**Kick-off: short-stroke pneumatic slide table**

A firm that rents out modular assembly and test stations needs a small pneumatic slide table as its standard short axis. Its units are moved, re-piped and reset by many hands. We plan 2,000 a year.

**Performance**
- Stroke 20 mm. Each end can be set inward by at least 8 mm with hand tools, and repeats within 0.05 mm.
- Thrust 120 N each way at 6 bar by calculation, with at least 100 N left at the table. Filtered air, 1.5 to 7 bar.
- 400 mm/s empty; 120 cycles a minute with 1 kg.
- Tooling moments, one at a time, anywhere in the stroke: roll 7.5 N m, pitch 4.3 N m, yaw 3.8 N m.

**Room and mass**
- Table face 29 mm above the base, to match the fleet's tooling. Nothing may stand above it.
- Within 110 mm along the stroke and 70 mm across, air fittings and leads aside.
- At most 650 g with fittings and switches, without leads.

**Interfaces** (first figure along the stroke)
- Table: four M4 on 25 x 30 mm; two 4 mm dowels 25 mm apart on the centreline.
- Base: four holes on 65 x 30 mm, for M5 from above or M6 from below; two 4 mm dowels 45 mm apart, 15 mm off the centreline.
- Air: M5 ports usable from either side, 4 mm tube.
- End signals: two of the firm's 4 mm round magnetic cylinder switches, 24 V DC.

**Surroundings**
- 5 to 60 °C, workshop dust, wiping with cleaner, damp storage between hires.
- The guide must take fresh grease without being dismantled.

We are a mid-sized maker of automation components. Between our own shop and regular suppliers we have casting, sheet metal, plastics and rubber moulding, machining, forging, heat treatment, grinding, extrusion, plating, springs and catalogue parts.

**Design reasoning**

**Fitting a cylinder and a guide under 29 mm**

Thrust sets the bore. 120 N at 0.6 MPa needs 200 mm², and a 16 mm bore gives 201 mm². At 7 bar that is 141 N, which I use for strength.

The height decides the layout. A 16 mm bore with 2 mm walls is 20 mm high. A separate guide on top would have 9 mm for rail, carriage and table, and the M4 threads alone want 6 mm. A cylinder beside the guide fits the height, but with its axis some 20 mm off centre it yaws the guide by 141 x 20 = 2.8 N m on every stroke. So I make base, rail and barrel one piece: a rail 20 mm wide with its top at 20 mm, the bore through it at 10 mm, and 12 mm shoulders for the fixing screws. The carriage straddles it.

A pin takes the thrust out through a slot in the rail. A long stroke would need a sealing band over that slot. With 20 mm I can use two loose pistons, one on each side of the pin, and leave the slot unpressurised between their seals. The slot is 27 mm long and ends 13.5 mm from the middle. At the far end of the stroke the nearer seal groove is still 1.4 mm beyond it. The carriage always covers the slot.

The length follows from the middle outward: 10 mm of travel, half a 6 mm pin and a 26 mm piston bring the piston's face to 39 mm. The cover begins at 41.1 mm, and its circlip brings the body to 48 mm, so 96 mm overall. Air enters between piston and cover through a 1.5 mm hole, into a seat of 16.5 mm, so no piston seal is pressed over its edge. At 400 mm/s the air in that hole moves at 400 x 201 / 1.77 = 45 m/s, far from choking.

The pin is a bought 6 x 24 mm hardened dowel, pressed into the carriage's roof. From the bore's axis to the start of its grip is 12.4 mm, so it bends with 141 x 12.4 / 21.2 = 82 MPa. A cone below the seat keeps the grip high, away from the raceways that it would spread.

**The guide**

A caged ball guide without return paths would be simpler, but its cage creeps under fast cycling until it hits an end. I choose recirculating balls: two circuits of 28, 3 mm across, in gothic-arch grooves that carry load in every direction. Eleven lie in each loaded row, and I count on nine, because the raceways are eased at both ends.

Roll puts 7.5 / 0.0205 = 366 N on each side, 41 N a ball and 57 N along a 45° contact. Pitch is a little worse, about 66 N on the outer balls. At 90 N I estimate 2,200 MPa of contact stress. Body and carriage are therefore stainless 420, hardened to 55 HRC, which I expect to bear about 3,800 MPa and to stand damp storage.

Both are milled from annealed bar. A forging would still need its bore, raceways and holes machined, so at 2,000 a year it saves little. All tapping comes before hardening; bore, raceways, dowel holes and datums are finished afterwards. Balls are picked by size for 0.0005 to 0.0035 mm of preload.

The ball turns sit in end caps. At 4,000 caps and 8,000 inner guides a year, moulded acetal suits them, parted at a flat face, with 0.6° of draft on the caps. A spring wire holds the balls when the carriage is off the rail. Rubber scrapers on steel plates wipe the rail, and a nipple in one cap feeds grease to that cap's two turns.

**Stops that can be set, and what they do to the guide**

Pistons stopping on their covers would keep the blow central, but the user couldn't set them, and plastic faces would wear. Rubber buffers would let the end position drift. I put a C45 steel stopper, its hardening not yet specified, on the carriage's side, between two M8 bolts in blocks on the body. Each bolt takes up to 10 mm off the stroke, at 1.25 mm a turn. The corners of a standard 13 mm lock nut would catch the carriage's end cap at the end of the stroke, so I make one 10 mm across flats. Its wall is thin, and it needs a careful hand, which a rental fleet can't count on: before release the bolts have to be moved outward for a standard nut.

The hardest blow, with the empty table at 400 mm/s under full thrust, I estimate at 1,160 N. The bolt's axis is 13 mm above the block's screws, which makes 15 N m in the plane of the joint. Two M4 screws at 5 mm radius, each gripping with some 790 N, resist only 8 N m. So each block has two 3 mm dowels, 5.5 mm apart in height. Without any help from friction, the upper one carries 1,160 x 14.5 / 5.5 = 3,060 N, or 433 MPa in shear, against some 900 MPa for a hardened dowel. The C45 hole round it sees 3,060 / (3 x 4.5) = 227 MPa on average; its peak and fatigue have yet to be worked out.

The price of side stops is yaw. Resting on a bolt at 7 bar, the guide carries 141 x 26.5 = 3.7 N m, plus 1.1 N m of pitch, before any tooling load.

**Switches, air and assembly**

The switches sit in an aluminium extrusion on the body's other side, so their leads never flex. A magnet on the carriage passes midway between the two grooves. The body has M5 ports on both sides, with two plugged. Bought speed controllers with swivelling elbows throttle the exhaust.

The carriage is built complete with its balls, then slid onto the rail. The pin is pressed in from below through a hole in the base, with the table on an anvil, so the force passes no ball. Pistons, covers and circlips follow, then the port plugs, stops, switch rail and speed controllers. For service, the piston seals come out through the ends once the circlips are off.

**Check against the memo**

- Stroke: met, 20 mm between the bolts with each backed off 1.5 mm. End setting: met, 10 mm each. Repeatability of 0.05 mm: to be tested.
- Thrust: met by calculation, 120 N at 6 bar. With an estimated 12 N of seal drag, 108 N remains; to be tested, once the drag's rise with pressure is worked out.
- 1.5 bar: gives 30 N against that drag; to be tested.
- 400 mm/s empty: to be tested. The blow may put up to 31 N m of yaw on the guide for an instant, which takes the contacts to about the 3,800 MPa limit. This is the weakest spot, and it stays open: each end needs a shock absorber, which isn't in the model yet.
- 120 cycles a minute with 1 kg: 20 mm at 100 mm/s takes 0.2 s of the 0.25 s available, and valve and filling must fit in the rest; to be tested. The full payload must not meet the stops at 400 mm/s, or it dents the raceways. So far the user has to set the controllers for this, which many hands will get wrong, so the shock absorbers must be sized for it too.
- Moments: met by estimate. In the worst case, pitch load while held on a stop at 7 bar, a contact sees about 140 N and 2,550 MPa. Life at that load is to be tested.
- Height: met, 29 mm, with the end caps' tops at 28.4 mm, the stopper's at 27.5 mm and the blocks at 24 mm.
- Length and width: met, 96 x 63 mm.
- Mass: met by estimate, 582 g, of which the body is about 295 g (38 cm³ of steel). To be weighed.
- Interfaces: met, though how surely the switches sense the magnet is to be tested. With the table at mid-stroke, all four M5 screws go in from above.
- Temperature: to be tested at both limits.
- Dust, cleaner and damp: to be tested. The edges of the blackened scraper plates and the uncoated drive pin and dowels are the likeliest to rust, and should change to stainless steel.
- Greasing: met through the nipple. How well the balls carry grease to the far end is to be tested.

design.py (build123d, millimetres) builds the pieces and their assembly, and ends with product, the parts list, where each made piece names the folder of its shop programs. Its other words: bodies: what moves as one, the first standing still; joins: how the copies of a body hold; joints: a tree, each at 0 in the pose drawn; after: joints that move first; holds_by: the pair that keeps a setting, or hand, or load; flexible: thin and springy; stops: copies that meet at the end of a range; cables: drawn only; order: each copy with the way it comes from, and how far; show: about six seconds of the product at work; stands: false if it is held, hung or bolted down; mounted: what a wall, door or bench holds; comes_out: pulls right out; carries: the load of its use; yearly: how many are made in a year; spec: the ratings, loads, sizes and flows of such a product; aside: pushed off its place meanwhile; drives: what moves each axis; tools: tool points with their payload; tolerances: datums, sizes and fits that matter, by piece. Part 1 of 2:

FILE: design.py
"""Rodless pneumatic slide table: 16 mm bore, 20 mm stroke, with stroke adjusters and two switches."""
import math

from build123d import *


STROKE = 20
TABLE_AT = 2.5
TABLE_H = 29
EDGE = 0.4  # chamfer on machined edges
PITCH = {2: 0.4, 2.5: 0.45, 3: 0.5, 4: 0.7, 5: 0.8, 6: 1.0, 8: 1.25}  # ISO 261 coarse threads
DRILL_POINT = 140
MOUTH = 0.2  # countersink at a hole's mouth, beyond its radius

# Body: base, guide rail and cylinder barrel in one
BODY_L, BODY_W, SHOULDER_H = 96, 41, 12
RAIL_W, RAIL_H, RAIL_FOOT_R = 20, 20, 0.5
BORE_D, BORE_Z = 16, 10
END_BREAK = 0.3  # round both ends; it leads the scrapers onto the rail
CLIP_D, CLIP_GROOVE_D, CLIP_GROOVE_W, CLIP_MARGIN = 17, 17.8, 1.1, 1.2  # mouth and groove to DIN 472, 17 x 1
SEAT_D, SEAT_DEPTH = 16.5, 8.6  # takes the cover's seal and the air holes, and is wider than a free piston seal
CONE_D, LEAD_IN = 17.2, 15  # cones to ISO 3601-2 into seat and bore; the first starts wider than a free cover seal
SLOT_W, SLOT_L = 6.5, 27  # for the drive pin, through the rail; its ends catch the pin at its root if a bolt is backed off
ACCESS_D = 6.5  # in the base, for the ram that presses the pin in; no piston head reaches it
BASE_DOWEL_PITCH, BASE_DOWEL_Y = 45, -15  # two holes like the table's, which locate the slide on its host
FIX_PITCH, FIX_THREAD, FIX_CORE_D = (65, 30), 6, 5.3  # M6 from below; the wide core passes M5 screws from above
FIX_BORE_D, FIX_BORE_DEPTH, FIX_BORE_R = 9.5, 6.5, 0.5  # counterbore for ISO 4762 M5
PORT_X, PORT_Z, PORT_THREAD = 41.5, 6, 5  # air ports M5 x 0.8, ISO 16030
PORT_TAP_DEPTH, PORT_DEPTH = 6, 8
SPOT_D, SPOT_DEPTH = 9, 0.3
ORIFICE_D, ORIFICE_X = 1.5, 40.3  # fixed restriction from port to chamber
SIDE_TAP_DEPTH = 6.5  # every tapped hole in the sides but the ports

# Ball guide; carriage, caps and scrapers have their origin on the ball line
GUIDE_Z = TABLE_H - 12
BALL_D, BALL_Y = 3, 10.25
ARCH_R, CONTACT = 1.6, 45  # gothic arch: flank radius and contact angle
LIP_SPAN, LIP_DEPTH = 4.1, 0.85  # chamfers on a raceway's lips: their span at the balls' centres, and how deep they reach
ROOT_W, RAIL_ROOT, BLOCK_ROOT = 1.4, 2.25, 1.75  # slot in each raceway's root, for grease and the retainer: width, depths from the balls' centres
RUN_IN_L, RUN_IN = 2.5, 0.03  # the carriage's raceways are eased at both ends, so that a ball takes up its load gently
ENTRY_D, RAIL_ENTRY_D, ENTRY_ANGLE = 3.7, 4, 30  # funnels at the ends of the raceways
TURN_R, RETURN_D = 2.75, 3.3  # ball turns and return holes
ROW_BALLS, TURN_STEP = 11, 67  # balls in a straight row; degrees between the three in a turn
TURN_Y, RETURN_Y = BALL_Y + TURN_R, BALL_Y + 2 * TURN_R

# Carriage
CARRIAGE_L, CARRIAGE_W, BLOCK_L = 50, 40, 34.6
TABLE_Z, SKIRT_Z = TABLE_H - GUIDE_Z, -3.5
CHANNEL_W, ROOF_Z, CHANNEL_R = 21.2, 3.5, 0.5
RECESS_W, RECESS_DEPTH = 20, 0.5
TABLE_PITCH, TABLE_THREAD, TABLE_TAP_DEPTH, TABLE_DRILL_DEPTH = (25, 30), 4, 6, 8.5
DOWEL_D, DOWEL_PITCH, DOWEL_DEPTH = 4, 25, 4.5  # for ISO 8734 dowels of 4
MARK_R, MARK_DEPTH, MARK_Z = 0.75, 0.4, 1.5  # groove that marks the datum side
SIDE_PITCH, SIDE_Z = 10, 5  # stopper and magnet screws; the stopper's dowel lies between its screws
CAP_SCREW_Y, CAP_SCREW_Z, CAP_THREAD, CAP_TAP_DEPTH = 15, 4, 2, 4
PEG_D, PEG_H, PEG_Y, PEG_Z = 2, 1.5, 7.5, 8  # locate the caps
PEG_HOLE_D, PEG_HOLE_DEPTH = 2.1, 2

# Return caps and guides
PLATE_T, RUBBER_T = 0.5, 0.8
CAP_T = (CARRIAGE_L - BLOCK_L) / 2 - PLATE_T - RUBBER_T
CAP_W, CAP_TOP, CAP_R, DRAFT = 39.6, 11.4, 0.5, 0.6
SHUT_OFF = 3  # draft of the underside, where the mould's halves slide shut
CAP_CHANNEL_W, CAP_WALL = 20.9, 2
CAP_HOLE_D, CAP_BOSS_D = 2.2, 5.4
TONGUE_R, TONGUE_Y, TONGUE_FROM = 1.3, 9, 2.4  # scoops the balls off the rail
GUIDE_R, GUIDE_H, GUIDE_PLAY = 1.5, 4.6, 0.1
GATE_ROOM = (1.2, 1.4, 0.5)  # for the guide's gate mark, at either end
GREASE_Z, GREASE_THREAD, GREASE_BOSS_D = 8, 3, 6
DUCT_W, DUCT_DEPTH, DUCT_Y, DUCT_Z = 1, 0.8, 12, 5.5  # grease duct to both turns

# Scrapers
SCRAPER_W, SCRAPER_TOP = 39.2, 11.2
REBATE_W, REBATE_Z = 22, 4  # the lip stands back inside this opening
LIP_TIP, LIP_LEAN, LIP_PRESS = 0.25, 1, 0.05  # the lip thins to its edge and leans outward, so that the rail bends it aside
PLATE_GAP_W, PLATE_GAP_Z = 24, 5
HEAD_HOLE_D, NIPPLE_HOLE_D, NIPPLE_ROOM_D = 3.9, 3.2, 5

# Ball retainers
WIRE_D, WIRE_Y, WIRE_BEND_R = 0.5, 8.4, 1
HOOK_Y, HOOK_TAIL, WIRE_GROOVE_W, WIRE_GROOVE_DEPTH = 17, 0.5, 1, 0.7
HOOK_X = BLOCK_L / 2 + CAP_T - WIRE_GROOVE_DEPTH / 2

# Drive pin, pistons and covers
PIN_D, PIN_L, PIN_LEAD, PIN_SEAT_D = 6, 24, 1.2, 5.99  # ISO 8734, pressed through the carriage's roof
PIN_MOUTH_D = 7  # a long cone leads the pin in, and keeps its grip high in the roof, where it doesn't spread the raceways
PISTON_D, PISTON_L, PISTON_HEAD_L, PISTON_STEM_D = BORE_D - 0.15, 26, 10, 13
PISTON_GROOVE_D, PISTON_GROOVE_W, PISTON_LAND, PISTON_CORD = 12.4, 2.6, 1.5, 2  # an O-ring 12 x 2, stretched 3% and squeezed 10%
COVER_D, COVER_L, COVER_RIM_D, COVER_RIM_L = SEAT_D - 0.1, 4.6, CLIP_D - 0.1, 0.4  # the rim's cone stops it in the body's
COVER_RING, COVER_GROOVE_W, COVER_LAND = (14, 1.5), 2, 1.7  # O-ring bore and cord, squeezed 17%
COVER_X = BODY_L / 2 - CLIP_MARGIN - CLIP_GROOVE_W
CLIP_T, CLIP_LUG, CLIP_B, CLIP_HOLE, CLIP_GAP = 1, 3.9, 2.1, 1.7, 3  # DIN 472, 17 x 1

# Stopper and stroke adjusters
STOPPER_L, STOPPER_T, STOPPER_H = 20, 12, 14
ADJUSTER_SPAN, FOOT_L, FOOT_Z, POST_L, POST_H, POST_T, POST_R = 60, 20, 0.5, 7.5, 24, 12, 3
FOOT_SCREW_PITCH, FOOT_SCREW_Z, FOOT_THREAD = 10, 5, 4
SINK_D, SINK_DEPTH, CLEAR_D = 8, 4.5, 4.5  # for ISO 4762 M4
FOOT_DOWEL_D, FOOT_DOWEL_L, FOOT_DOWEL_Z = 3, 8, (9, 3.5)  # ISO 8734; two in each block, so that the blows neither shift nor turn it
PRESS_D, PRESS_DEPTH, FOOT_DOWEL_IN = 2.98, 5.5, 4.5  # a dowel's reamed hole in the block, and how far it is pressed in
SLIP_D, SLIP_DEPTH = 3.02, 4.5  # its holes in body, carriage and stopper
FOOT_SLIP_D = (SLIP_D, 3.05)  # the body's lower hole is wider, and takes up the pitch error of the pair
BOLT_THREAD, BOLT_L, BOLT_Y, BOLT_Z, ADJUST = 8, 25, 26.5, TABLE_H - 11, 10
SET_IN = 1.5  # each bolt is set to take so much off the stroke
SET_END = STROKE / 2 - SET_IN
BOLT_TIP_X = STOPPER_L / 2 + SET_END
NUT_AF, NUT_H = 10, 5
FOOT_X = (ADJUSTER_SPAN - FOOT_L) / 2
FOOT_SCREW_X = [side * FOOT_X + step * FOOT_SCREW_PITCH / 2 for side in (1, -1) for step in (1, -1)]

# Switch rail, switches and magnet
TRACK_L, TRACK_T, TRACK_GAP = 57, 7, 3
TRACK_BOTTOM, TRACK_STEP, TRACK_TOP = 5.5, 13, 25
TRACK_CUT_H, TRACK_CUT_ANGLE = 6, 30  # the lower corners are cut away to clear the fittings
GROOVE_Z, GROOVE_W, GROOVE_DEPTH = (22, 16), 4.2, 5.8  # for 4 mm round cylinder switches
GROOVE_MOUTH, GROOVE_LIP = 3.2, 1
TRACK_SCREW_PITCH, TRACK_SCREW_Z, TRACK_THREAD = 34, 9.5, 3
TRACK_SINK_D, TRACK_SINK_DEPTH, M3_CLEAR_D = 6, 3.5, 3.4  # for ISO 4762 M3
SWITCH_L, SWITCH_D, SWITCH_W, SWITCH_H, SWITCH_HEAD_L = 26, 4, 2.9, 5.4, 4
SWITCH_THREAD = 2.5
SENSE_AT = 10  # from a switch's tip to its sensor and lamp; each is set to one end of the stroke
LEAD_D = 2.8
MAGNET = (2, 4, 3)  # along the stroke, high, and off the carriage's side; poled along the stroke
MAGNET_Z = sum(GROOVE_Z) / 2 - GUIDE_Z  # midway between the switches: each sees 8 mT opposite it, and 2 mT at most from 4 away
HOLDER_T, HOLDER_R, HOLDER_DROP, HOLDER_THREAD, MAGNET_PLAY = 1, 3.5, 4.5, 3, 0.2

# Fittings
GASKET_D, GASKET_T = 8.4, 0.5
PLUG_AF, PLUG_H, STUD_L = 7, 3, 4
VALVE_D, VALVE_FROM, VALVE_TO, STEM_D, AIR_D = 9.6, 0.6, 11.3, 6, 2.4
VALVE_AF, VALVE_HEX_H, JAM_AF, JAM_AT, JAM_H = 8, 3, 6, 14.8, 2
NEEDLE_D, KNOB_D, KNOB_AT, KNOB_H, KNOB_FLUTES = 2.5, 5.2, 19.5, 3.7, 12
BRANCH_D, BRANCH_Z, BRANCH_L = 8.8, 6.3, 5.1
SPIGOT_D, SPIGOT_L, SLEEVE_D, BEAD = 4.4, 2.5, 6.4, 0.4  # elbow and release button snap in behind beads
ELBOW_X, ELBOW_END, ELBOW_TIP_D = 10.3, 15.3, 5
SOCKET_D, SOCKET_L, TUBE_D, BUTTON_H = 10.2, 16, 4, 2
SWIVEL = {1: (5, 12), -1: (133, -2)}  # each controller: turn of its body from +x, and tilt of its elbow
NIPPLE_AF, NIPPLE_H, NIPPLE_THREAD_L = 4, 3.6, 6
LABEL = (18, 12, 0.05)

UP = (Align.CENTER, Align.CENTER, Align.MIN)
DOWN = (Align.CENTER, Align.CENTER, Align.MAX)
SIDES = (1, -1)


def tan(degrees):
    return math.tan(math.radians(degrees))


def polar(radius, degrees):
    return radius * math.cos(math.radians(degrees)), radius * math.sin(math.radians(degrees))


def facing(point, way):
    """A place whose z axis points along way: out of a face, or up a screw toward its head."""
    return Plane(point, x_dir=(0, 1, 0) if way[0] else (1, 0, 0), z_dir=way).location


def core_d(thread):
    return round(thread - PITCH[thread], 1)


def drill_depth(thread, tap_depth):
    return tap_depth + 2 * PITCH[thread]


def drilled(d, depth, point=DRILL_POINT, mouth=MOUTH):
    """A drilled hole below z = 0, with its countersink and the drill's point."""
    with BuildPart() as hole:
        with BuildSketch(Plane.XZ):
            rim = [(d / 2 + mouth, 0), (d / 2, -mouth)] if mouth else [(d / 2, 0)]
            Polygon((0, 0), *rim, (d / 2, -depth), (0, -depth - d / 2 * tan(90 - point / 2)), align=None)
        revolve(axis=Axis.Z)
    return hole.part


def tapped(thread, depth, drilled_to=None, point=DRILL_POINT):
    """A blind tapped hole below z = 0."""
    with BuildPart() as hole:
        add(drilled(thread, depth, 180))
        add(drilled(core_d(thread), drilled_to or drill_depth(thread, depth), point))
    return hole.part


def counterbore(d, height, radius):
    """A room above z = 0, rounded at its floor so that it doesn't crack in the quench."""
    with BuildPart() as room:
        Cylinder(d / 2, height, align=UP)
        fillet(room.edges().group_by(Axis.Z)[0], radius)
    return room.part


def hexagon(af, height, ends=(True, True)):
    """A hexagon on z = 0, its corners turned off at 30 degrees at the chosen ends."""
    corner = af / math.sqrt(3) + 0.1
    low, high = ((corner - af / 2 + 0.1) * tan(30) * end for end in ends)
    with BuildPart() as head:
        with BuildSketch(Plane.XZ):
            foot = [(af / 2 - 0.1, 0), (corner, low)] if low else [(corner, 0)]
            crown = [(corner, height - high), (af / 2 - 0.1, height)] if high else [(corner, height)]
            Polygon((0, 0), *foot, *crown, (0, height), align=None)
        revolve(axis=Axis.Z)
        with BuildSketch():
            RegularPolygon(af / 2, 6, major_radius=False)
        extrude(amount=height, mode=Mode.INTERSECT)
    return head.part


def arch_centres(y, z, way):
    """Centres of the two flanks of a raceway round the ball at (y, z); the metal lies toward way in y."""
    back, up = polar(ARCH_R - BALL_D / 2, CONTACT)
    return [(y - way * back, z - flank * up) for flank in SIDES]


def raceway(y, z, way, root):
    """Round the ball at (y, z), cut toward way in y: gothic arch, chamfered lips and the slot in its root."""
    with BuildSketch() as groove:
        for centre, mode in zip(arch_centres(y, z, way), (Mode.ADD, Mode.INTERSECT)):
            with Locations(centre):
                Circle(ARCH_R, mode=mode)
        with Locations(Location((y, z), -90 * way)):
            Trapezoid(LIP_SPAN, LIP_DEPTH, CONTACT, align=(Align.CENTER, Align.MIN))
            Rectangle(ROOT_W, root, align=(Align.CENTER, Align.MIN))
    return groove.sketch


def cone_length(wide, narrow, angle):
    return (wide - narrow) / 2 / tan(angle)


def seat_profile():
    """(x, radius) from the circlip groove inward: first cone, cover seat, second cone."""
    seat_end = BODY_L / 2 - SEAT_DEPTH
    return [(COVER_X, CONE_D / 2), (COVER_X - cone_length(CONE_D, SEAT_D, LEAD_IN), SEAT_D / 2),
            (seat_end, SEAT_D / 2), (seat_end - cone_length(SEAT_D, BORE_D, LEAD_IN), BORE_D / 2)]


def run_in_profile():
    """(x, radius) about the ball line, from the block's end inward: funnel, then the eased length."""
    end, eased = BLOCK_L / 2, BALL_D + 2 * RUN_IN
    return [(end, ENTRY_D / 2), (end - cone_length(ENTRY_D, eased, ENTRY_ANGLE), eased / 2), (end - RUN_IN_L, BALL_D / 2)]


def turned(profile):
    """The solid inside an (x, radius) profile."""
    with BuildPart() as room:
        with BuildSketch():
            Polygon((profile[0][0], 0), *profile, (profile[-1][0], 0), align=None)
        revolve(axis=Axis.X)
    return room.part


def saddle(width, top, radius, bottom=SKIRT_Z):
    """A rectangle across the rail from bottom to top, its upper corners rounded."""
    with BuildSketch() as outline:
        with Locations((0, bottom)):
            Rectangle(width, top - bottom, align=(Align.CENTER, Align.MIN))
        fillet(outline.vertices().group_by(Axis.Y)[-1], radius)
    return outline.sketch


def make_body():
    end, side = BODY_L / 2, BODY_W / 2
    with BuildPart() as body:
        with BuildSketch(Plane.YZ) as section:
            Rectangle(BODY_W, SHOULDER_H, align=(Align.CENTER, Align.MIN))
            Rectangle(RAIL_W, RAIL_H, align=(Align.CENTER, Align.MIN))
            fillet(section.vertices().group_by(Axis.Y)[1].sort_by(Axis.X)[1:3], RAIL_FOOT_R)
            chamfer([v for v in section.vertices() if abs(v.X) > side - 0.01 or v.Y > RAIL_H - 0.01], EDGE)
        extrude(amount=end, both=True)
        chamfer(body.faces().filter_by(Axis.X).edges(), END_BREAK)
        with BuildSketch(Plane.YZ):
            for way in SIDES:
                add(raceway(way * BALL_Y, GUIDE_Z, -way, RAIL_ROOT))
        extrude(amount=end, both=True, mode=Mode.SUBTRACT)
        with Locations(*[facing((x * end, y * BALL_Y, GUIDE_Z), (x, 0, 0)) for x in SIDES for y in SIDES]):
            Cone(0, RAIL_ENTRY_D / 2, cone_length(RAIL_ENTRY_D, 0, ENTRY_ANGLE), align=DOWN, mode=Mode.SUBTRACT)
        with BuildSketch(Plane.XY.offset(BORE_Z)):  # mouths, circlip grooves, cover seats and bore
            Polygon((0, 0), (end, 0), (end, CLIP_D / 2 + END_BREAK), (end - END_BREAK, CLIP_D / 2), (COVER_X, CLIP_D / 2),
                    *seat_profile(), (0, BORE_D / 2), align=None)
            with Locations((COVER_X, 0)):
                Rectangle(CLIP_GROOVE_W, CLIP_GROOVE_D / 2, align=(Align.MIN, Align.MIN))
            mirror(about=Plane.YZ)
        revolve(axis=Axis((0, 0, BORE_Z), (1, 0, 0)), mode=Mode.SUBTRACT)
        with BuildSketch(Plane.XY.offset(BORE_Z)):
            SlotOverall(SLOT_L, SLOT_W)
        extrude(amount=RAIL_H - BORE_Z, mode=Mode.SUBTRACT)
        with Locations(facing((0, 0, 0), (0, 0, -1))):
            add(drilled(ACCESS_D, BORE_Z / 2), mode=Mode.SUBTRACT)
        with Locations(*[facing((x * BASE_DOWEL_PITCH / 2, BASE_DOWEL_Y, 0), (0, 0, -1)) for x in SIDES]):
            add(drilled(DOWEL_D, DOWEL_DEPTH), mode=Mode.SUBTRACT)
        with GridLocations(*FIX_PITCH, 2, 2):
            with Locations(facing((0, 0, 0), (0, 0, -1)), (0, 0, SHOULDER_H - FIX_BORE_DEPTH)):
                add(drilled(FIX_THREAD, SHOULDER_H - FIX_BORE_DEPTH, 180), mode=Mode.SUBTRACT)
            with Locations((0, 0, SHOULDER_H - FIX_BORE_DEPTH)):
                add(counterbore(FIX_BORE_D, FIX_BORE_DEPTH + 1, FIX_BORE_R), mode=Mode.SUBTRACT)
        for way in SIDES:
            with Locations(*[facing((x * PORT_X, way * (side - SPOT_DEPTH), PORT_Z), (0, way, 0)) for x in SIDES]):
                Cylinder(SPOT_D / 2, SPOT_DEPTH, align=UP, mode=Mode.SUBTRACT)
                add(tapped(PORT_THREAD, PORT_TAP_DEPTH - SPOT_DEPTH, PORT_DEPTH - SPOT_DEPTH, 180), mode=Mode.SUBTRACT)
        with Locations(*[facing((x * ORIFICE_X, 0, PORT_Z), (0, 1, 0)) for x in SIDES]):
            Cylinder(ORIFICE_D / 2, BODY_W, mode=Mode.SUBTRACT)
        with Locations(*[facing((x, side, FOOT_SCREW_Z), (0, 1, 0)) for x in FOOT_SCREW_X]):
            add(tapped(FOOT_THREAD, SIDE_TAP_DEPTH), mode=Mode.SUBTRACT)
        for z, hole in zip(FOOT_DOWEL_Z, FOOT_SLIP_D):
            with Locations(*[facing((x * FOOT_X, side, z), (0, 1, 0)) for x in SIDES]):
                add(drilled(hole, SLIP_DEPTH), mode=Mode.SUBTRACT)
        with Locations(*[facing((x * TRACK_SCREW_PITCH / 2, -side, TRACK_SCREW_Z), (0, -1, 0)) for x in SIDES]):
            add(tapped(TRACK_THREAD, SIDE_TAP_DEPTH), mode=Mode.SUBTRACT)
    return body.part


def make_carriage():
    end, side, floor = BLOCK_L / 2, CARRIAGE_W / 2, TABLE_Z - RECESS_DEPTH
    with BuildPart() as block:
        with BuildSketch(Plane.YZ) as section:
            with Locations((0, SKIRT_Z)):
                Rectangle(CARRIAGE_W, TABLE_Z - SKIRT_Z, align=(Align.CENTER, Align.MIN))
            chamfer(section.vertices(), EDGE)
            with Locations((0, TABLE_Z)):
                Trapezoid(RECESS_W + 2 * RECESS_DEPTH, RECESS_DEPTH, 45, align=(Align.CENTER, Align.MIN), rotation=180, mode=Mode.SUBTRACT)
            add(saddle(CHANNEL_W, ROOF_Z, CHANNEL_R), mode=Mode.SUBTRACT)
            for way in SIDES:
                add(raceway(way * BALL_Y, 0, way, BLOCK_ROOT), mode=Mode.SUBTRACT)
            with Locations((side + MARK_R - MARK_DEPTH, MARK_Z)):
                Circle(MARK_R, mode=Mode.SUBTRACT)
            with Locations((RETURN_Y, 0), (-RETURN_Y, 0)):
                Circle(RETURN_D / 2, mode=Mode.SUBTRACT)
        extrude(amount=end, both=True)
        with Locations((0, 0, TABLE_Z)), GridLocations(*TABLE_PITCH, 2, 2):
            add(tapped(TABLE_THREAD, TABLE_TAP_DEPTH, TABLE_DRILL_DEPTH), mode=Mode.SUBTRACT)
        with Locations((0, 0, floor)):
            add(drilled(PIN_SEAT_D, floor - ROOF_Z, 180), mode=Mode.SUBTRACT)
            with GridLocations(DOWEL_PITCH, 0, 2, 1):
                add(drilled(DOWEL_D, DOWEL_DEPTH), mode=Mode.SUBTRACT)
        with Locations(facing((0, 0, ROOF_Z), (0, 0, -1))):
            Cone(PIN_SEAT_D / 2, PIN_MOUTH_D / 2, cone_length(PIN_MOUTH_D, PIN_SEAT_D, LEAD_IN), align=DOWN, mode=Mode.SUBTRACT)
        for way, thread in ((1, FOOT_THREAD), (-1, HOLDER_THREAD)):
            with Locations(facing((0, way * side, SIDE_Z), (0, way, 0))), GridLocations(SIDE_PITCH, 0, 2, 1):
                add(tapped(thread, SIDE_TAP_DEPTH), mode=Mode.SUBTRACT)
        with Locations(facing((0, side, SIDE_Z), (0, 1, 0))):
            add(drilled(SLIP_D, SLIP_DEPTH), mode=Mode.SUBTRACT)
        for way in SIDES:
            with Locations(*[Location((0, y * BALL_Y, 0), 90 - 90 * way) for y in SIDES]):
                add(turned(run_in_profile()), mode=Mode.SUBTRACT)
            with Locations(*[facing((way * end, y * RETURN_Y, 0), (way, 0, 0)) for y in SIDES]):
                Cone(0, ENTRY_D / 2, ENTRY_D / 2, align=DOWN, mode=Mode.SUBTRACT)
            with Locations(*[facing((way * end, y * CAP_SCREW_Y, CAP_SCREW_Z), (way, 0, 0)) for y in SIDES]):
                add(tapped(CAP_THREAD, CAP_TAP_DEPTH), mode=Mode.SUBTRACT)
            with Locations(*[facing((way * end, y * PEG_Y, PEG_Z), (way, 0, 0)) for y in SIDES]):
                add(drilled(PEG_HOLE_D, PEG_HOLE_DEPTH), mode=Mode.SUBTRACT)
    return block.part


def cap_blank():
    """The cap's drafted outside, before anything is taken out of it."""
    with BuildPart() as blank:
        extrude(Plane.YZ * saddle(CAP_W, CAP_TOP, CAP_R), amount=CAP_T, dir=(1, 0, 0), taper=DRAFT)
        split(bisect_by=Plane((0, 0, SKIRT_Z), z_dir=(-tan(SHUT_OFF), 0, 1)))
    return blank.part


def cap_inside():
    """What opens toward the carriage block: rail channel, ball turns, guide seats, grease duct and holes."""
    with BuildPart() as room:
        extrude(Plane.YZ * saddle(CAP_CHANNEL_W, ROOF_Z, CAP_R, SKIRT_Z - 1), amount=CAP_T, dir=(1, 0, 0), taper=DRAFT)
        for way in SIDES:
            with Locations(facing((TONGUE_FROM, way * BALL_Y, 0), (1, 0, 0))):
                Cone(TONGUE_R - (CAP_T - TONGUE_FROM) * tan(DRAFT), TONGUE_R, CAP_T - TONGUE_FROM, align=UP, mode=Mode.SUBTRACT)
        extrude(Plane.YZ * saddle(2 * TONGUE_Y + 0.4, ROOF_Z - 1, CAP_R), amount=CAP_T, dir=(1, 0, 0), taper=DRAFT)
        with Locations((0, TURN_Y, 0), (0, -TURN_Y, 0)):
            Torus(TURN_R, RETURN_D / 2)
            Cylinder(TURN_R, RETURN_D)
            Cylinder(GUIDE_R + GUIDE_PLAY, GUIDE_H + 2 * GUIDE_PLAY)
            Box(2 * GATE_ROOM[0], GATE_ROOM[1], GUIDE_H + 2 * GATE_ROOM[2])
        with Locations((0, DUCT_Y, 0), (0, -DUCT_Y, 0)):  # the duct dips past each guide
            Box(2 * (GUIDE_R + DUCT_W / 2), DUCT_W, ROOF_Z, align=UP)
        with BuildSketch(Plane.YZ):
            with Locations((0, DUCT_Z)):
                Rectangle(2 * DUCT_Y + DUCT_W, DUCT_W)
                Rectangle(DUCT_W, GREASE_Z - DUCT_Z, align=(Align.CENTER, Align.MIN))
            with Locations((DUCT_Y, DUCT_Z), (-DUCT_Y, DUCT_Z)):
                Rectangle(DUCT_W, DUCT_Z, align=(Align.CENTER, Align.MAX))
        extrude(amount=DUCT_DEPTH)
        with BuildSketch(Plane.YZ):
            with Locations((CAP_SCREW_Y, CAP_SCREW_Z), (-CAP_SCREW_Y, CAP_SCREW_Z)):
                Circle(CAP_HOLE_D / 2)
            with Locations((0, GREASE_Z)):
                Circle(core_d(GREASE_THREAD) / 2)
        extrude(amount=CAP_T)
        split(bisect_by=Plane.YZ)
    return room.part


def cap_outside():
    """What opens toward the scraper: two cored pockets and the grooves for the retainers' hooks."""
    floor, hook = CAP_T - WIRE_GROOVE_DEPTH, CAP_T - WIRE_GROOVE_DEPTH - WIRE_BEND_R - HOOK_TAIL
    with BuildPart() as room:
        with BuildSketch(Plane.YZ.offset(CAP_T)) as pocket:
            with Locations((0, CAP_TOP - CAP_WALL)):
                Rectangle(CAP_W / 2 - CAP_WALL, CAP_TOP - ROOF_Z - 2 * CAP_WALL, align=(Align.MIN, Align.MAX))
            with Locations((0, GREASE_Z)):
                Circle(GREASE_BOSS_D / 2, mode=Mode.SUBTRACT)
            with Locations((CAP_SCREW_Y - CAP_BOSS_D / 2, CAP_SCREW_Z)):
                Rectangle(2 * CAP_BOSS_D, CAP_BOSS_D, align=(Align.MIN, Align.CENTER), mode=Mode.SUBTRACT)
            fillet(pocket.vertices(), CAP_R)
        extrude(amount=CAP_WALL - CAP_T, taper=DRAFT)
        fillet(room.faces().sort_by(Axis.X)[0].edges(), 0.4)
        with BuildSketch():
            Polygon((CAP_T, WIRE_Y), (floor - WIRE_BEND_R, WIRE_Y), (floor, WIRE_Y + 1.3 * WIRE_BEND_R), (floor, HOOK_Y - 1.3 * WIRE_BEND_R),
                    (floor - WIRE_BEND_R, HOOK_Y - WIRE_GROOVE_W / 2), (hook, HOOK_Y - WIRE_GROOVE_W / 2),
                    (hook, HOOK_Y + WIRE_GROOVE_W / 2), (floor, HOOK_Y + WIRE_GROOVE_W / 2), (floor, CAP_W / 2), (CAP_T, CAP_W / 2), align=None)
        extrude(amount=WIRE_GROOVE_W / 2, both=True)
        mirror(about=Plane.XZ)
    return room.part


def make_return_cap(tap=True):
    with BuildPart() as cap:
        add(cap_blank())
        add(cap_inside(), mode=Mode.SUBTRACT)
        add(cap_outside(), mode=Mode.SUBTRACT)
        with Locations(*[facing((0, y * PEG_Y, PEG_Z), (-1, 0, 0)) for y in SIDES]):
            Cylinder(PEG_D / 2, PEG_H, align=UP)
        chamfer(cap.edges().group_by(Axis.X)[0], 0.3)
        if tap:
            with Locations(facing((0, 0, GREASE_Z), (1, 0, 0))):
                Cylinder(GREASE_THREAD / 2, CAP_T, align=UP, mode=Mode.SUBTRACT)
    return cap.part


def make_return_guide():
    with BuildPart() as guide:
        with BuildSketch(Plane.XZ):
            Rectangle(GUIDE_R, GUIDE_H, align=(Align.MIN, Align.CENTER))
            with Locations((TURN_R, 0)):
                Circle(RETURN_D / 2, mode=Mode.SUBTRACT)
        revolve(axis=Axis.Z)
        split(bisect_by=Plane.YZ)
    return guide.part


def make_scraper_plate():
    with BuildPart() as plate:
        with BuildSketch(Plane.YZ):
            add(saddle(SCRAPER_W, SCRAPER_TOP, CAP_R))
            add(saddle(PLATE_GAP_W, PLATE_GAP_Z, CAP_R), mode=Mode.SUBTRACT)
            with Locations((CAP_SCREW_Y, CAP_SCREW_Z), (-CAP_SCREW_Y, CAP_SCREW_Z)):
                Circle(CAP_HOLE_D / 2, mode=Mode.SUBTRACT)
            with Locations((0, GREASE_Z)):
                Circle(NIPPLE_HOLE_D / 2, mode=Mode.SUBTRACT)
        extrude(amount=PLATE_T)
    return plate.part


def lip_funnel(root, tip):
    """The room behind a face of the lip, which runs from the rebate at x = root to the rail at x = tip."""
    reach = (REBATE_W - RAIL_W) / 2 + LIP_PRESS
    with BuildPart() as funnel:
        for x, step in ((root, 0), (tip, reach)):
            with BuildSketch(Plane.YZ.offset(x)):
                add(saddle(REBATE_W - 2 * step, REBATE_Z - step, CAP_R, SKIRT_Z - reach + step))
        loft(ruled=True)
    return funnel.part


def make_scraper():
    """The closed scraper: its rubber fills the plate's middle hole and so shuts the cap's grease way."""
    rail_top = RAIL_H - GUIDE_Z
    with BuildPart() as rubber:
        with BuildSketch(Plane.YZ):  # the lip's root, inside the plate
            add(saddle(PLATE_GAP_W, PLATE_GAP_Z, CAP_R))
        extrude(amount=PLATE_T)
        with BuildSketch(Plane.YZ.offset(PLATE_T)):  # the skin on the plate
            add(saddle(SCRAPER_W, SCRAPER_TOP, CAP_R))
            with Locations((CAP_SCREW_Y, CAP_SCREW_Z), (-CAP_SCREW_Y, CAP_SCREW_Z)):
                Circle(HEAD_HOLE_D / 2, mode=Mode.SUBTRACT)
        extrude(amount=RUBBER_T)
        with BuildSketch(Plane.YZ.offset(RUBBER_T)):
            add(saddle(REBATE_W, REBATE_Z, CAP_R))
        extrude(amount=PLATE_T, mode=Mode.SUBTRACT)
        add(lip_funnel(RUBBER_T, LIP_LEAN + LIP_TIP))
        add(lip_funnel(0, LIP_LEAN), mode=Mode.SUBTRACT)
        with BuildSketch(Plane.YZ):
            add(saddle(RAIL_W - 2 * LIP_PRESS, rail_top - LIP_PRESS, CAP_R))
        extrude(amount=CAP_T, mode=Mode.SUBTRACT)
        with Locations(*[facing((LIP_LEAN + LIP_TIP, side * BALL_Y, 0), (1, 0, 0)) for side in SIDES]):  # wipe the raceways
            Cylinder(BALL_D / 2, RUBBER_T, align=DOWN)
        split(bisect_by=Plane.XY.offset(SKIRT_Z))
        with Locations(facing((0, 0, GREASE_Z), (1, 0, 0))):
            Cylinder(NIPPLE_HOLE_D / 2, PLATE_T, align=UP)
    return rubber.part


def make_nipple_scraper():
    with BuildPart() as rubber:
        add(make_scraper())
        with Locations(facing((0, 0, GREASE_Z), (1, 0, 0))):
            Cylinder(NIPPLE_ROOM_D / 2, PLATE_T + RUBBER_T, align=UP, mode=Mode.SUBTRACT)
    return rubber.part


def make_ball_retainer():
    tail, leg = HOOK_X - WIRE_BEND_R - HOOK_TAIL, HOOK_Y - WIRE_Y
    with BuildPart() as wire:
        with BuildLine() as path:
            FilletPolyline((tail, leg), (HOOK_X, leg), (HOOK_X, 0), (-HOOK_X, 0), (-HOOK_X, leg), (-tail, leg), radius=WIRE_BEND_R)
        with BuildSketch(Plane((tail, leg, 0), z_dir=(1, 0, 0))):
            Circle(WIRE_D / 2)
        sweep(path=path.wire())
    return wire.part


def ring_groove(bore, outer, width):
    with BuildPart() as groove:
        Cylinder(outer / 2, width, align=DOWN)
        Cylinder(bore / 2, width, align=DOWN, mode=Mode.SUBTRACT)
    return groove.part


def make_piston():
    """Its pressure face is at z = 0; the stem's end bears on the drive pin."""
    with BuildPart() as piston:
        Cylinder(PISTON_D / 2, PISTON_HEAD_L, align=DOWN)
        chamfer(piston.edges().filter_by(GeomType.CIRCLE), EDGE)
        Cylinder(PISTON_STEM_D / 2, PISTON_L, align=DOWN)
        chamfer(piston.edges().group_by(Axis.Z)[0], EDGE)
        with Locations((0, 0, -PISTON_LAND)):
            add(ring_groove(PISTON_GROOVE_D, BORE_D, PISTON_GROOVE_W), mode=Mode.SUBTRACT)
    return piston.part


def make_end_cover():
    """Its outer face is at z = 0; its inner one stops short of the air holes."""
    with BuildPart() as cover:
        Cylinder(COVER_RIM_D / 2, COVER_RIM_L, align=DOWN)
        with Locations((0, 0, -COVER_RIM_L)):
            Cone(COVER_D / 2, COVER_RIM_D / 2, cone_length(COVER_RIM_D, COVER_D, LEAD_IN), align=DOWN)
        Cylinder(COVER_D / 2, COVER_L, align=DOWN)
        chamfer(cover.edges().group_by(Axis.Z)[0], END_BREAK)
        with Locations((0, 0, -COVER_LAND)):
            add(ring_groove(COVER_RING[0], SEAT_D, COVER_GROOVE_W), mode=Mode.SUBTRACT)
    return cover.part


def make_stopper():
    """Its origin lies on the seating face, midway between the screws."""
    with BuildPart() as stopper:
        with Locations((0, 0, SKIRT_Z - SIDE_Z)):
            Box(STOPPER_L, STOPPER_T, STOPPER_H, align=(Align.CENTER, Align.MIN, Align.MIN))
        chamfer(stopper.edges().filter_by(Axis.Y), EDGE / 2)
        chamfer(stopper.faces().sort_by(Axis.Y)[-1].edges(), EDGE / 2)
        with Locations(facing((0, STOPPER_T, 0), (0, 1, 0))), GridLocations(SIDE_PITCH, 0, 2, 1):
            CounterBoreHole(CLEAR_D / 2, SINK_D / 2, SINK_DEPTH, STOPPER_T)
        with Locations(facing((0, 0, 0), (0, -1, 0))):
            add(drilled(SLIP_D, SLIP_DEPTH), mode=Mode.SUBTRACT)
    return stopper.part


def block_outline(hand):
    """The adjuster block's L in x and z, about the middle of its foot; the post stands toward hand."""
    outer, inner = hand * FOOT_L / 2, hand * (FOOT_L / 2 - POST_L)
    return [(-outer, FOOT_Z), (outer, FOOT_Z), (outer, POST_H), (inner, POST_H), (inner, SHOULDER_H), (-outer, SHOULDER_H)]


def make_adjuster_block_right():
    corners = block_outline(1)
    with BuildPart() as block:
        with BuildSketch(Plane.XZ) as outline:
            Polygon(*corners, align=None)
            chamfer([v for v in outline.vertices() if math.dist((v.X, v.Y), corners[4]) > 1], EDGE / 2)
            fillet(outline.vertices().sort_by_distance((*corners[4], 0))[0], POST_R)
        extrude(amount=-POST_T)
        chamfer(block.faces().sort_by(Axis.Y)[-1].edges(), EDGE / 2)
        with Locations(facing((0, POST_T, FOOT_SCREW_Z), (0, 1, 0))), GridLocations(FOOT_SCREW_PITCH, 0, 2, 1):
            CounterBoreHole(CLEAR_D / 2, SINK_D / 2, SINK_DEPTH, POST_T)
        with Locations(facing((FOOT_L / 2, BOLT_Y - BODY_W / 2, BOLT_Z), (1, 0, 0))):
            add(drilled(BOLT_THREAD, POST_L + POST_R, 180), mode=Mode.SUBTRACT)
        with Locations(*[facing((0, 0, z), (0, -1, 0)) for z in FOOT_DOWEL_Z]):
            add(drilled(PRESS_D, PRESS_DEPTH), mode=Mode.SUBTRACT)
    return block.part


def make_adjuster_block_left():
    with BuildPart() as block:
        add(make_adjuster_block_right())
        mirror(about=Plane.YZ, mode=Mode.REPLACE)
    return block.part


def make_lock_nut():
    with BuildPart() as nut:
        add(hexagon(NUT_AF, NUT_H))
        Cylinder(BOLT_THREAD / 2, NUT_H, align=UP, mode=Mode.SUBTRACT)
    return nut.part


def track_section():
    """The switch rail's extruded section in y and z; y = 0 lies on the body."""
    face = -TRACK_GAP - TRACK_T
    with BuildSketch() as section:
        Polygon((0, TRACK_BOTTOM), (0, TRACK_STEP), (-TRACK_GAP, TRACK_STEP), (-TRACK_GAP, TRACK_TOP), (face, TRACK_TOP), (face, TRACK_BOTTOM), align=None)
        with Locations(*[(face, z) for z in GROOVE_Z]):
            Rectangle(GROOVE_LIP, GROOVE_MOUTH, align=(Align.MIN, Align.CENTER), mode=Mode.SUBTRACT)
            with Locations((GROOVE_LIP, 0)):
                Rectangle(GROOVE_DEPTH - GROOVE_LIP - GROOVE_W / 2, GROOVE_W, align=(Align.MIN, Align.CENTER), mode=Mode.SUBTRACT)
            with Locations((GROOVE_DEPTH - GROOVE_W / 2, 0)):
                Circle(GROOVE_W / 2, mode=Mode.SUBTRACT)
        fillet([v for v in section.vertices() if v.X < face + GROOVE_LIP + 0.01 or v.X > -TRACK_GAP - 0.01], 0.2)
    return section.sketch


def make_switch_rail():
    end = TRACK_L / 2
    with BuildPart() as rail:
        with BuildSketch(Plane.YZ):
            add(track_section())
        extrude(amount=end, both=True)
        with BuildSketch(Plane.XZ):
            Polygon((end - TRACK_CUT_H / tan(TRACK_CUT_ANGLE), TRACK_BOTTOM), (end, TRACK_BOTTOM), (end, TRACK_BOTTOM + TRACK_CUT_H), align=None)
            mirror(about=Plane.YZ)
        extrude(amount=TRACK_GAP + TRACK_T, mode=Mode.SUBTRACT)
        with Locations(facing((0, -TRACK_GAP - TRACK_T, TRACK_SCREW_Z), (0, -1, 0))), GridLocations(TRACK_SCREW_PITCH, 0, 2, 1):
            CounterBoreHole(M3_CLEAR_D / 2, TRACK_SINK_D / 2, TRACK_SINK_DEPTH, TRACK_GAP + TRACK_T)
    return rail.part


def make_magnet_plate():
    """Flat on z = 0, with its origin midway between the screws. The magnet stands in its window one way only."""
    with BuildPart() as plate:
        with BuildSketch() as outline:
            SlotCenterToCenter(SIDE_PITCH, 2 * HOLDER_R)
            with Locations((0, -HOLDER_DROP / 2)):
                SlotCenterToCenter(HOLDER_DROP, 2 * HOLDER_R, rotation=90)
            fillet([v for v in outline.vertices() if math.dist((abs(v.X), v.Y), (HOLDER_R, -HOLDER_R)) < 0.01], HOLDER_T / 2)
            with GridLocations(SIDE_PITCH, 0, 2, 1):
                Circle(M3_CLEAR_D / 2, mode=Mode.SUBTRACT)
            with Locations((0, MAGNET_Z - SIDE_Z)):
                Rectangle(MAGNET[0] + MAGNET_PLAY, MAGNET[1] + MAGNET_PLAY, mode=Mode.SUBTRACT)
        extrude(amount=HOLDER_T)
    return plate.part


# Bought parts

def shank(thread, length):
    with BuildPart() as rod:
        Cylinder(thread / 2, length, align=DOWN)
        chamfer(rod.edges().group_by(Axis.Z)[0], 0.6 * PITCH[thread])
    return rod.part


def key_socket(af, top, depth):
    with BuildPart() as socket:
        with BuildSketch(Plane.XY.offset(top)):
            RegularPolygon(af / 2, 6, major_radius=False)
        extrude(amount=-depth)
    return socket.part


def make_socket_screw(thread, length):
    """ISO 4762."""
    head, key = {3: (5.5, 2.5), 4: (7, 3)}[thread]
    with BuildPart() as screw:
        Cylinder(head / 2, thread, align=UP)
        chamfer(screw.edges().group_by(Axis.Z)[-1], thread / 10)
        add(shank(thread, length))
        add(key_socket(key, thread, 0.55 * thread), mode=Mode.SUBTRACT)
    return screw.part


def make_button_screw():
    """ISO 7380 M3 x 6."""
    with BuildPart() as screw:
        with BuildSketch(Plane.XZ):
            with BuildLine():
                Polyline((1.3, 1.65), (0, 1.65), (0, 0), (2.85, 0), (2.85, 0.3))
                RadiusArc((2.85, 0.3), (1.3, 1.65), -3)
            make_face()
        revolve(axis=Axis.Z)
        add(shank(HOLDER_THREAD, 6))
        add(key_socket(2, 1.65, 1.1), mode=Mode.SUBTRACT)
    return screw.part


def make_adjuster_bolt():
    """ISO 4026 M8 x 25, hardened, with a flat point."""
    with BuildPart() as screw:
        add(shank(BOLT_THREAD, BOLT_L))
        chamfer(screw.edges().group_by(Axis.Z)[-1], 0.5 * PITCH[BOLT_THREAD])
        add(key_socket(4, 0, 5), mode=Mode.SUBTRACT)
    return screw.part


def make_dowel():
    """ISO 8734 3 m6 x 8."""
    with BuildPart() as dowel:
        Cylinder(FOOT_DOWEL_D / 2, FOOT_DOWEL_L, align=UP)
        chamfer(dowel.edges().filter_by(GeomType.CIRCLE), 0.2)
    return dowel.part


def make_drive_pin():
    """ISO 8734 6 m6 x 24; its chamfered end is at z = 0. The rounded one goes into the seat, and grips up to the recess."""
    with BuildPart() as pin:
        with Locations((0, 0, PIN_LEAD)):
            Cylinder(PIN_D / 2, PIN_L - PIN_LEAD, align=UP)
        fillet(pin.edges().sort_by(Axis.Z)[-1], 0.08 * PIN_D)
        Cone(PIN_D / 2 - PIN_LEAD * tan(LEAD_IN), PIN_D / 2, PIN_LEAD, align=UP)
    return pin.part


def make_cap_screw():
    """JCIS 10-70 M2 x 10, thin pan head with a cross recess."""
    with BuildPart() as screw:
        Cylinder(1.75, RUBBER_T, align=UP)
        fillet(screw.edges().group_by(Axis.Z)[-1], 0.3)
        add(shank(CAP_THREAD, 10))
        for plane in (Plane.XZ, Plane.YZ):
            with BuildSketch(plane):
                Polygon((-1.1, RUBBER_T), (-0.3, -0.2), (0.3, -0.2), (1.1, RUBBER_T), align=None)
            extrude(amount=0.22, both=True, mode=Mode.SUBTRACT)
    return screw.part


def make_grease_nipple():
    with BuildPart() as nipple:
        add(hexagon(NIPPLE_AF, NIPPLE_H, (False, True)))
        add(shank(GREASE_THREAD, NIPPLE_THREAD_L))
        with Locations((0, 0, NIPPLE_H)):
            CounterSinkHole(0.5, 1.3, NIPPLE_H + NIPPLE_THREAD_L)
    return nipple.part


def make_ball():
    with BuildPart() as ball:
        Sphere(BALL_D / 2)
    return ball.part


def make_o_ring(bore, cord):
    with BuildPart() as ring:
        Torus((bore + cord) / 2, cord / 2)
    return ring.part


def make_circlip():
    outer, lug = CLIP_GROOVE_D / 2, CLIP_LUG / 2
    across = CLIP_GAP / 2 + lug
    eye = (across, -math.sqrt((outer - lug) ** 2 - across ** 2))
    with BuildPart() as ring:
        with BuildSketch():
            Circle(outer + CLIP_B)
            with Locations((0, -0.2 * CLIP_B)):
                Circle(outer - 0.8 * CLIP_B, mode=Mode.SUBTRACT)  # the ring thins toward its lugs
            with Locations(Location(eye, math.degrees(math.atan2(eye[1], eye[0])))):
                SlotCenterPoint((lug / 2, 0), (0, 0), CLIP_LUG)
                Circle(CLIP_HOLE / 2, mode=Mode.SUBTRACT)
            Polygon((0, 0), (0, -2 * outer), (eye[0] - lug, -2 * outer), (eye[0] - lug, eye[1]), align=None, mode=Mode.SUBTRACT)
            split(bisect_by=Plane.YZ)
            mirror(about=Plane.YZ)
            Circle(outer, mode=Mode.INTERSECT)
        extrude(amount=CLIP_T)
    return ring.part


def make_port_gasket():
    with BuildPart() as gasket:
        Cylinder(GASKET_D / 2, GASKET_T, align=DOWN)
        Cylinder(PORT_THREAD / 2 + 0.05, GASKET_T, align=DOWN, mode=Mode.SUBTRACT)
    return gasket.part


def make_blanking_plug():
    with BuildPart() as plug:
        add(hexagon(PLUG_AF, PLUG_H, (False, True)))
        add(shank(PORT_THREAD, STUD_L))
        with Locations((0, 0, PLUG_H)):
            Box(2 * PLUG_AF, 0.9, 1.2, align=DOWN, mode=Mode.SUBTRACT)
    return plug.part


def make_controller_stud():
    with BuildPart() as stud:
        add(shank(PORT_THREAD, STUD_L))
        Cylinder(GASKET_D / 2, VALVE_FROM, align=UP)
        Cylinder(STEM_D / 2, VALVE_TO, align=UP)
        with Locations((0, 0, VALVE_TO)):
            add(hexagon(VALVE_AF, VALVE_HEX_H, (False, True)))
            Cylinder(NEEDLE_D / 2 + 0.8, JAM_AT - VALVE_TO, align=UP)
        with Locations((0, 0, BRANCH_Z)):
            Cylinder(AIR_D / 2, STEM_D, rotation=(0, 90, 0), mode=Mode.SUBTRACT)
        with Locations((0, 0, JAM_AT)):
            Cylinder(NEEDLE_D / 2, JAM_AT + STUD_L, align=DOWN, mode=Mode.SUBTRACT)
    return stud.part


def make_controller_needle():
    """Needle, lock nut and fluted knob."""
    with BuildPart() as needle:
        with Locations((0, 0, KNOB_AT)):
            Cylinder(KNOB_D / 2, KNOB_H, align=UP)
            chamfer(needle.edges().filter_by(GeomType.CIRCLE), 0.5)
            with PolarLocations(KNOB_D / 2 + 0.1, KNOB_FLUTES):
                Cylinder(0.35, KNOB_H, align=UP, mode=Mode.SUBTRACT)
            Cylinder(NEEDLE_D / 2, KNOB_AT - VALVE_TO + 1, align=DOWN)
        with Locations((0, 0, VALVE_TO - 1)):
            Cone(0.3, NEEDLE_D / 2, 2.5, align=DOWN)
        with Locations((0, 0, JAM_AT)):
            add(hexagon(JAM_AF, JAM_H))
    return needle.part


def beaded(d, length):
    """A spigot on z = 0 with a retaining bead at its end."""
    with BuildPart() as spigot:
        Cylinder(d / 2, length, align=UP)
        with Locations((0, 0, length)):
            Cone(d / 2 + BEAD, d / 2, 2 * BEAD, align=DOWN)
    return spigot.part


def make_controller_body():
    with BuildPart() as body:
        with Locations((0, 0, VALVE_FROM)):
            Cylinder(VALVE_D / 2, VALVE_TO - VALVE_FROM, align=UP)
        fillet(body.edges().filter_by(GeomType.CIRCLE), 0.4)
        with Locations(facing((0, 0, BRANCH_Z), (1, 0, 0))):
            Cylinder(BRANCH_D / 2 - 0.2, BRANCH_L, align=UP)
            with Locations((0, 0, BRANCH_L)):
                add(beaded(SPIGOT_D, SPIGOT_L))
            Cylinder(AIR_D / 2, BRANCH_L + SPIGOT_L, align=UP, mode=Mode.SUBTRACT)
        Cylinder(STEM_D / 2, VALVE_TO, align=UP, mode=Mode.SUBTRACT)
    return body.part


def make_controller_elbow():
    """It swivels about x on the body's branch; the tube goes in from +z."""
    shoulder = ELBOW_END - (BRANCH_D - ELBOW_TIP_D) / 2
    with BuildPart() as elbow:
        with BuildSketch():
            Polygon((BRANCH_L, 0), (ELBOW_END, 0), (ELBOW_END, ELBOW_TIP_D / 2), (shoulder, BRANCH_D / 2), (BRANCH_L, BRANCH_D / 2), align=None)
        revolve(axis=Axis.X)
        with BuildSketch(Plane.XZ.shift_origin((ELBOW_X, 0, 0))):
            Polygon((0, 0), (BRANCH_D / 2 - 0.3, 0), (SOCKET_D / 2, BRANCH_D / 2), (SOCKET_D / 2, SOCKET_L - 0.3), (SOCKET_D / 2 - 0.3, SOCKET_L), (0, SOCKET_L), align=None)
        revolve(axis=Axis((ELBOW_X, 0, 0), (0, 0, 1)))
        with Locations(facing((BRANCH_L, 0, 0), (1, 0, 0))):
            add(beaded(SPIGOT_D, SPIGOT_L), mode=Mode.SUBTRACT)
            Cylinder(AIR_D / 2, ELBOW_X - BRANCH_L + AIR_D, align=UP, mode=Mode.SUBTRACT)
        with Locations((ELBOW_X, 0, SOCKET_L)):
            Cylinder(AIR_D / 2 - 0.1, SOCKET_L, align=DOWN, mode=Mode.SUBTRACT)
            Cylinder(TUBE_D / 2 + 0.05, SOCKET_L - BRANCH_D / 2, align=DOWN, mode=Mode.SUBTRACT)  # for 4 mm tube, ISO 14743
            add(beaded(SLEEVE_D, 2 * BUTTON_H), rotation=(180, 0, 0), mode=Mode.SUBTRACT)
    return elbow.part


def make_controller_button():
    with BuildPart() as button:
        with Locations((0, 0, 0.5)):
            Cylinder(SOCKET_D / 2 - 0.1, BUTTON_H - 0.5, align=UP)
        fillet(button.edges().group_by(Axis.Z)[-1], 0.7)
        Cylinder(SLEEVE_D / 2, BUTTON_H, align=UP)
        add(beaded(SLEEVE_D, 2 * BUTTON_H), rotation=(180, 0, 0))
        with Locations((0, 0, BUTTON_H)):
            CounterSinkHole(TUBE_D / 2 + 0.05, TUBE_D / 2 + 0.6, 3 * BUTTON_H)
    return button.part


def make_switch():
    """Its tip is at x = 0 and its round back on the x axis; it faces -y."""
    with BuildPart() as switch:
        with BuildSketch(Plane.YZ.offset(-SWITCH_HEAD_L)):
            Circle(SWITCH_D / 2)
            Rectangle(SWITCH_H - SWITCH_D / 2, SWITCH_W, align=(Align.MAX, Align.CENTER))
        extrude(amount=SWITCH_HEAD_L - SWITCH_L)
        with Locations((-SENSE_AT, SWITCH_D / 2 - SWITCH_H, 0)):
            Box(2, 0.4, 1.4, mode=Mode.SUBTRACT)  # lamp window
    return switch.part


def make_switch_head():
    """The switch's metal head, which its screw presses up under the groove's lips."""
    with BuildPart() as head:
        with BuildSketch(Plane.YZ):
            Circle(SWITCH_D / 2 - 0.1)
            Rectangle(GROOVE_DEPTH - GROOVE_W / 2 - GROOVE_LIP, SWITCH_D - 0.2, align=(Align.MAX, Align.CENTER))
        extrude(amount=-SWITCH_HEAD_L)
        with Locations(facing((-SWITCH_HEAD_L / 2, 0, 0), (0, -1, 0))):
            Cylinder(SWITCH_THREAD / 2, 2 * SWITCH_H, mode=Mode.SUBTRACT)
    return head.part


def make_switch_screw():
    """Slotted; its point bears on the groove's floor."""
    with BuildPart() as screw:
        Cylinder(SWITCH_THREAD / 2, SWITCH_H - 1, align=DOWN)
        with Locations((0, 0, 1 - SWITCH_H)):
            Cone(0.3, SWITCH_THREAD / 2, 1, align=DOWN)
        Box(0.4, SWITCH_THREAD, 0.6, align=DOWN, mode=Mode.SUBTRACT)
    return screw.part


def make_magnet():
    """Its poles face along x."""
    with BuildPart() as magnet:
        Box(*MAGNET, align=UP)
        chamfer(magnet.edges(), 0.2)
    return magnet.part


def make_label():
    with BuildPart() as label:
        Box(*LABEL, align=UP)
    return label.part


def ball_places():
    """Centres of all balls about the carriage's origin: four straight rows, then the four turns."""
    out, aside = polar(TURN_R, TURN_STEP)
    last = BLOCK_L / 2 + out - BALL_D - 0.02
    rows = [(last * (2 * k / (ROW_BALLS - 1) - 1), side * y, 0) for side in SIDES for y in (BALL_Y, RETURN_Y) for k in range(ROW_BALLS)]
    turns = [(end * (BLOCK_L / 2 + x), side * TURN_Y + y, 0) for end in SIDES for side in SIDES for x, y in ((TURN_R, 0), (out, aside), (out, -aside))]
    return rows + turns

def port_place(end, side):
    """On the gasket of the port at that end and side."""
    return facing((end * PORT_X, side * (BODY_W / 2 - SPOT_DEPTH + GASKET_T), PORT_Z), (0, side, 0))


def controller_place(end):
    return port_place(end, -1) * Rot(0, 0, SWIVEL[end][0])


def elbow_place(end):
    return controller_place(end) * Pos(0, 0, BRANCH_Z) * Rot(-SWIVEL[end][1], 0, 0)


def bore_place(x, end):
    return facing((x, 0, BORE_Z), (end, 0, 0))


GROOVE_Y = -BODY_W / 2 - TRACK_GAP - TRACK_T + GROOVE_DEPTH - GROOVE_W / 2
SWITCH_TIPS = [(SENSE_AT - side * SET_END, GROOVE_Y, z) for side, z in zip(SIDES, GROOVE_Z)]

if __name__ == "__main__":
    table = Pos(TABLE_AT, 0, GUIDE_Z)
    halves = [table, table * Rot(0, 0, 180)]
    caps = [half * Pos(BLOCK_L / 2, 0, 0) for half in halves]
    scrapers = [cap * Pos(CAP_T, 0, 0) for cap in caps]
    pistons = [bore_place(TABLE_AT + end * (PIN_D / 2 + PISTON_L), end) for end in SIDES]
    covers = [bore_place(end * COVER_X, end) for end in SIDES]
    holder = table * facing((0, -CARRIAGE_W / 2, SIDE_Z), (0, -1, 0))
    return_cap, return_guide, scraper_plate = make_return_cap(), make_return_guide(), make_scraper_plate()
    ball, retainer, cap_screw = make_ball(), make_ball_retainer(), make_cap_screw()
    piston, piston_seal, cover, cover_seal, circlip = make_piston(), make_o_ring(PISTON_GROOVE_D, PISTON_CORD), make_end_cover(), make_o_ring(*COVER_RING), make_circlip()
    m4_screw, rail_screw, magnet_screw = make_socket_screw(FOOT_THREAD, 12), make_socket_screw(TRACK_THREAD, 12), make_button_screw()
    dowel, bolt, nut, gasket, plug = make_dowel(), make_adjuster_bolt(), make_lock_nut(), make_port_gasket(), make_blanking_plug()
    stud, needle, valve, elbow, button = make_controller_stud(), make_controller_needle(), make_controller_body(), make_controller_elbow(), make_controller_button()
    switch, switch_head, switch_screw = make_switch(), make_switch_head(), make_switch_screw()
    assembly = Compound(children=[
        Location() * make_body(),  # Body-1
        table * make_carriage(),  # Carriage-1
        *[table * Pos(*place) * ball for place in ball_places()],  # Ball
        *[cap * return_cap for cap in caps],  # Return cap
        *[cap * Pos(0, side * TURN_Y, 0) * return_guide for cap in caps for side in SIDES],  # Return guide
        *[half * Pos(0, WIRE_Y, 0) * retainer for half in halves],  # Ball retainer
        *[place * scraper_plate for place in scrapers],  # Scraper plate
        scrapers[0] * make_scraper(),  # Scraper-1
        scrapers[1] * make_nipple_scraper(),  # Nipple scraper-1
        *[place * facing((PLATE_T, side * CAP_SCREW_Y, CAP_SCREW_Z), (1, 0, 0)) * cap_screw for place in scrapers for side in SIDES],  # Cap screw
        scrapers[1] * facing((PLATE_T, 0, GREASE_Z), (1, 0, 0)) * make_grease_nipple(),  # Grease nipple-1
        table * Pos(0, 0, TABLE_Z - RECESS_DEPTH - PIN_L) * make_drive_pin(),  # Drive pin-1
        *[place * piston for place in pistons],  # Piston
        *[place * Pos(0, 0, -PISTON_LAND - PISTON_GROOVE_W / 2) * piston_seal for place in pistons],  # Piston seal
        *[place * cover for place in covers],  # End cover
        *[place * Pos(0, 0, -COVER_LAND - COVER_GROOVE_W / 2) * cover_seal for place in covers],  # Cover seal
        *[place * Rot(0, 0, 90 - 90 * end) * Pos(0, 0, 0.05) * circlip for place, end in zip(covers, SIDES)],  # Circlip
        table * Pos(0, CARRIAGE_W / 2, SIDE_Z) * make_stopper(),  # Stopper-1
        table * facing((0, CARRIAGE_W / 2 - FOOT_DOWEL_L / 2, SIDE_Z), (0, 1, 0)) * dowel,  # Stopper dowel-1
        *[table * facing((x * SIDE_PITCH / 2, CARRIAGE_W / 2 + STOPPER_T - SINK_DEPTH, SIDE_Z), (0, 1, 0)) * m4_screw for x in SIDES],  # Stopper screw
        *[facing((end * FOOT_X, BODY_W / 2 + FOOT_DOWEL_IN, z), (0, -1, 0)) * dowel for end in SIDES for z in FOOT_DOWEL_Z],  # Block dowel
        Pos(FOOT_X, BODY_W / 2, 0) * make_adjuster_block_right(),  # Adjuster block right-1
        Pos(-FOOT_X, BODY_W / 2, 0) * make_adjuster_block_left(),  # Adjuster block left-1
        *[facing((x, BODY_W / 2 + POST_T - SINK_DEPTH, FOOT_SCREW_Z), (0, 1, 0)) * m4_screw for x in FOOT_SCREW_X],  # Block screw
        *[facing((end * (BOLT_TIP_X + BOLT_L), BOLT_Y, BOLT_Z), (end, 0, 0)) * bolt for end in SIDES],  # Adjuster bolt
        *[facing((end * ADJUSTER_SPAN / 2, BOLT_Y, BOLT_Z), (end, 0, 0)) * nut for end in SIDES],  # Lock nut
        holder * make_magnet_plate(),  # Magnet plate-1
        holder * Pos(0, MAGNET_Z - SIDE_Z, 0) * make_magnet(),  # Magnet-1
        *[holder * Pos(x * SIDE_PITCH / 2, 0, HOLDER_T) * magnet_screw for x in SIDES],  # Magnet screw
        Pos(0, -BODY_W / 2, 0) * make_switch_rail(),  # Switch rail-1
        *[facing((x * TRACK_SCREW_PITCH / 2, -BODY_W / 2 - TRACK_GAP - TRACK_T + TRACK_SINK_DEPTH, TRACK_SCREW_Z), (0, -1, 0)) * rail_screw for x in SIDES],  # Rail screw
        *[Pos(*tip) * switch for tip in SWITCH_TIPS],  # Switch
        *[Pos(*tip) * switch_head for tip in SWITCH_TIPS],  # Switch head
        *[Pos(*tip) * facing((-SWITCH_HEAD_L / 2, GROOVE_W / 2 - SWITCH_H, 0), (0, -1, 0)) * switch_screw for tip in SWITCH_TIPS],  # Switch screw
        *[port_place(end, side) * gasket for side in SIDES for end in SIDES],  # Port gasket
        *[port_place(end, 1) * Rot(0, 0, 10) * plug for end in SIDES],  # Blanking plug
        *[controller_place(end) * stud for end in SIDES],  # Speed controller stud
        *[controller_place(end) * needle for end in SIDES],  # Speed controller needle
        *[controller_place(end) * valve for end in SIDES],  # Speed controller body
        *[elbow_place(end) * elbow for end in SIDES],  # Speed controller elbow
        *[elbow_place(end) * Pos(ELBOW_X, 0, SOCKET_L) * button for end in SIDES],  # Speed controller button
        table * Pos(0, 0, TABLE_Z - RECESS_DEPTH) * make_label(),  # Label-1
    ])


def copies(name, count):
    return [f"{name}-{k + 1}" for k in range(count)]


def thread(male, d, start, end):
    return {"male": male, "d": d, "pitch": PITCH[d], "from": start, "to": end}


def put(names, way, travel):
    return {"put": [names] if isinstance(names, str) else names, "from": way, "travel": travel}


def lead(tip, points):
    """A switch's lead: straight along its groove, then through the points."""
    path = [(tip[0] - SWITCH_L, *tip[1:]), *([(-TRACK_L / 2 + 3, *tip[1:])] if tip[0] - SWITCH_L > -TRACK_L / 2 + 6 else []), *points]
    ways = [Vector(path[min(k + 1, len(path) - 1)]) - Vector(path[k - 1]) if p[1:] != tip[1:] else Vector(-1, 0, 0) for k, p in enumerate(path)]
    return {"d": LEAD_D, "finish": "black rubber", "through": [["base", list(p), [round(v, 3) for v in way.normalized()]] for p, way in zip(path, ways)]}


def tube_mouth(end):
    """A point just inside a speed controller's tube socket."""
    return [round(v, 2) for v in (elbow_place(end) * Pos(ELBOW_X, 0, SOCKET_L)).position]


def cap_steps(k):
    """The cap lies open side up while its two guides drop in, and the block is set down onto its pegs."""
    end = SIDES[k]
    guides = put([f"Return guide-{2 * k + 1}", f"Return guide-{2 * k + 2}"], [-end, 0, 0], 6)
    return [{"group": f"cap {k + 1}", "steps": [{"put": [f"Return cap-{k + 1}"]}, guides]}, put(f"@cap {k + 1}", [end, 0, 0], 10)]
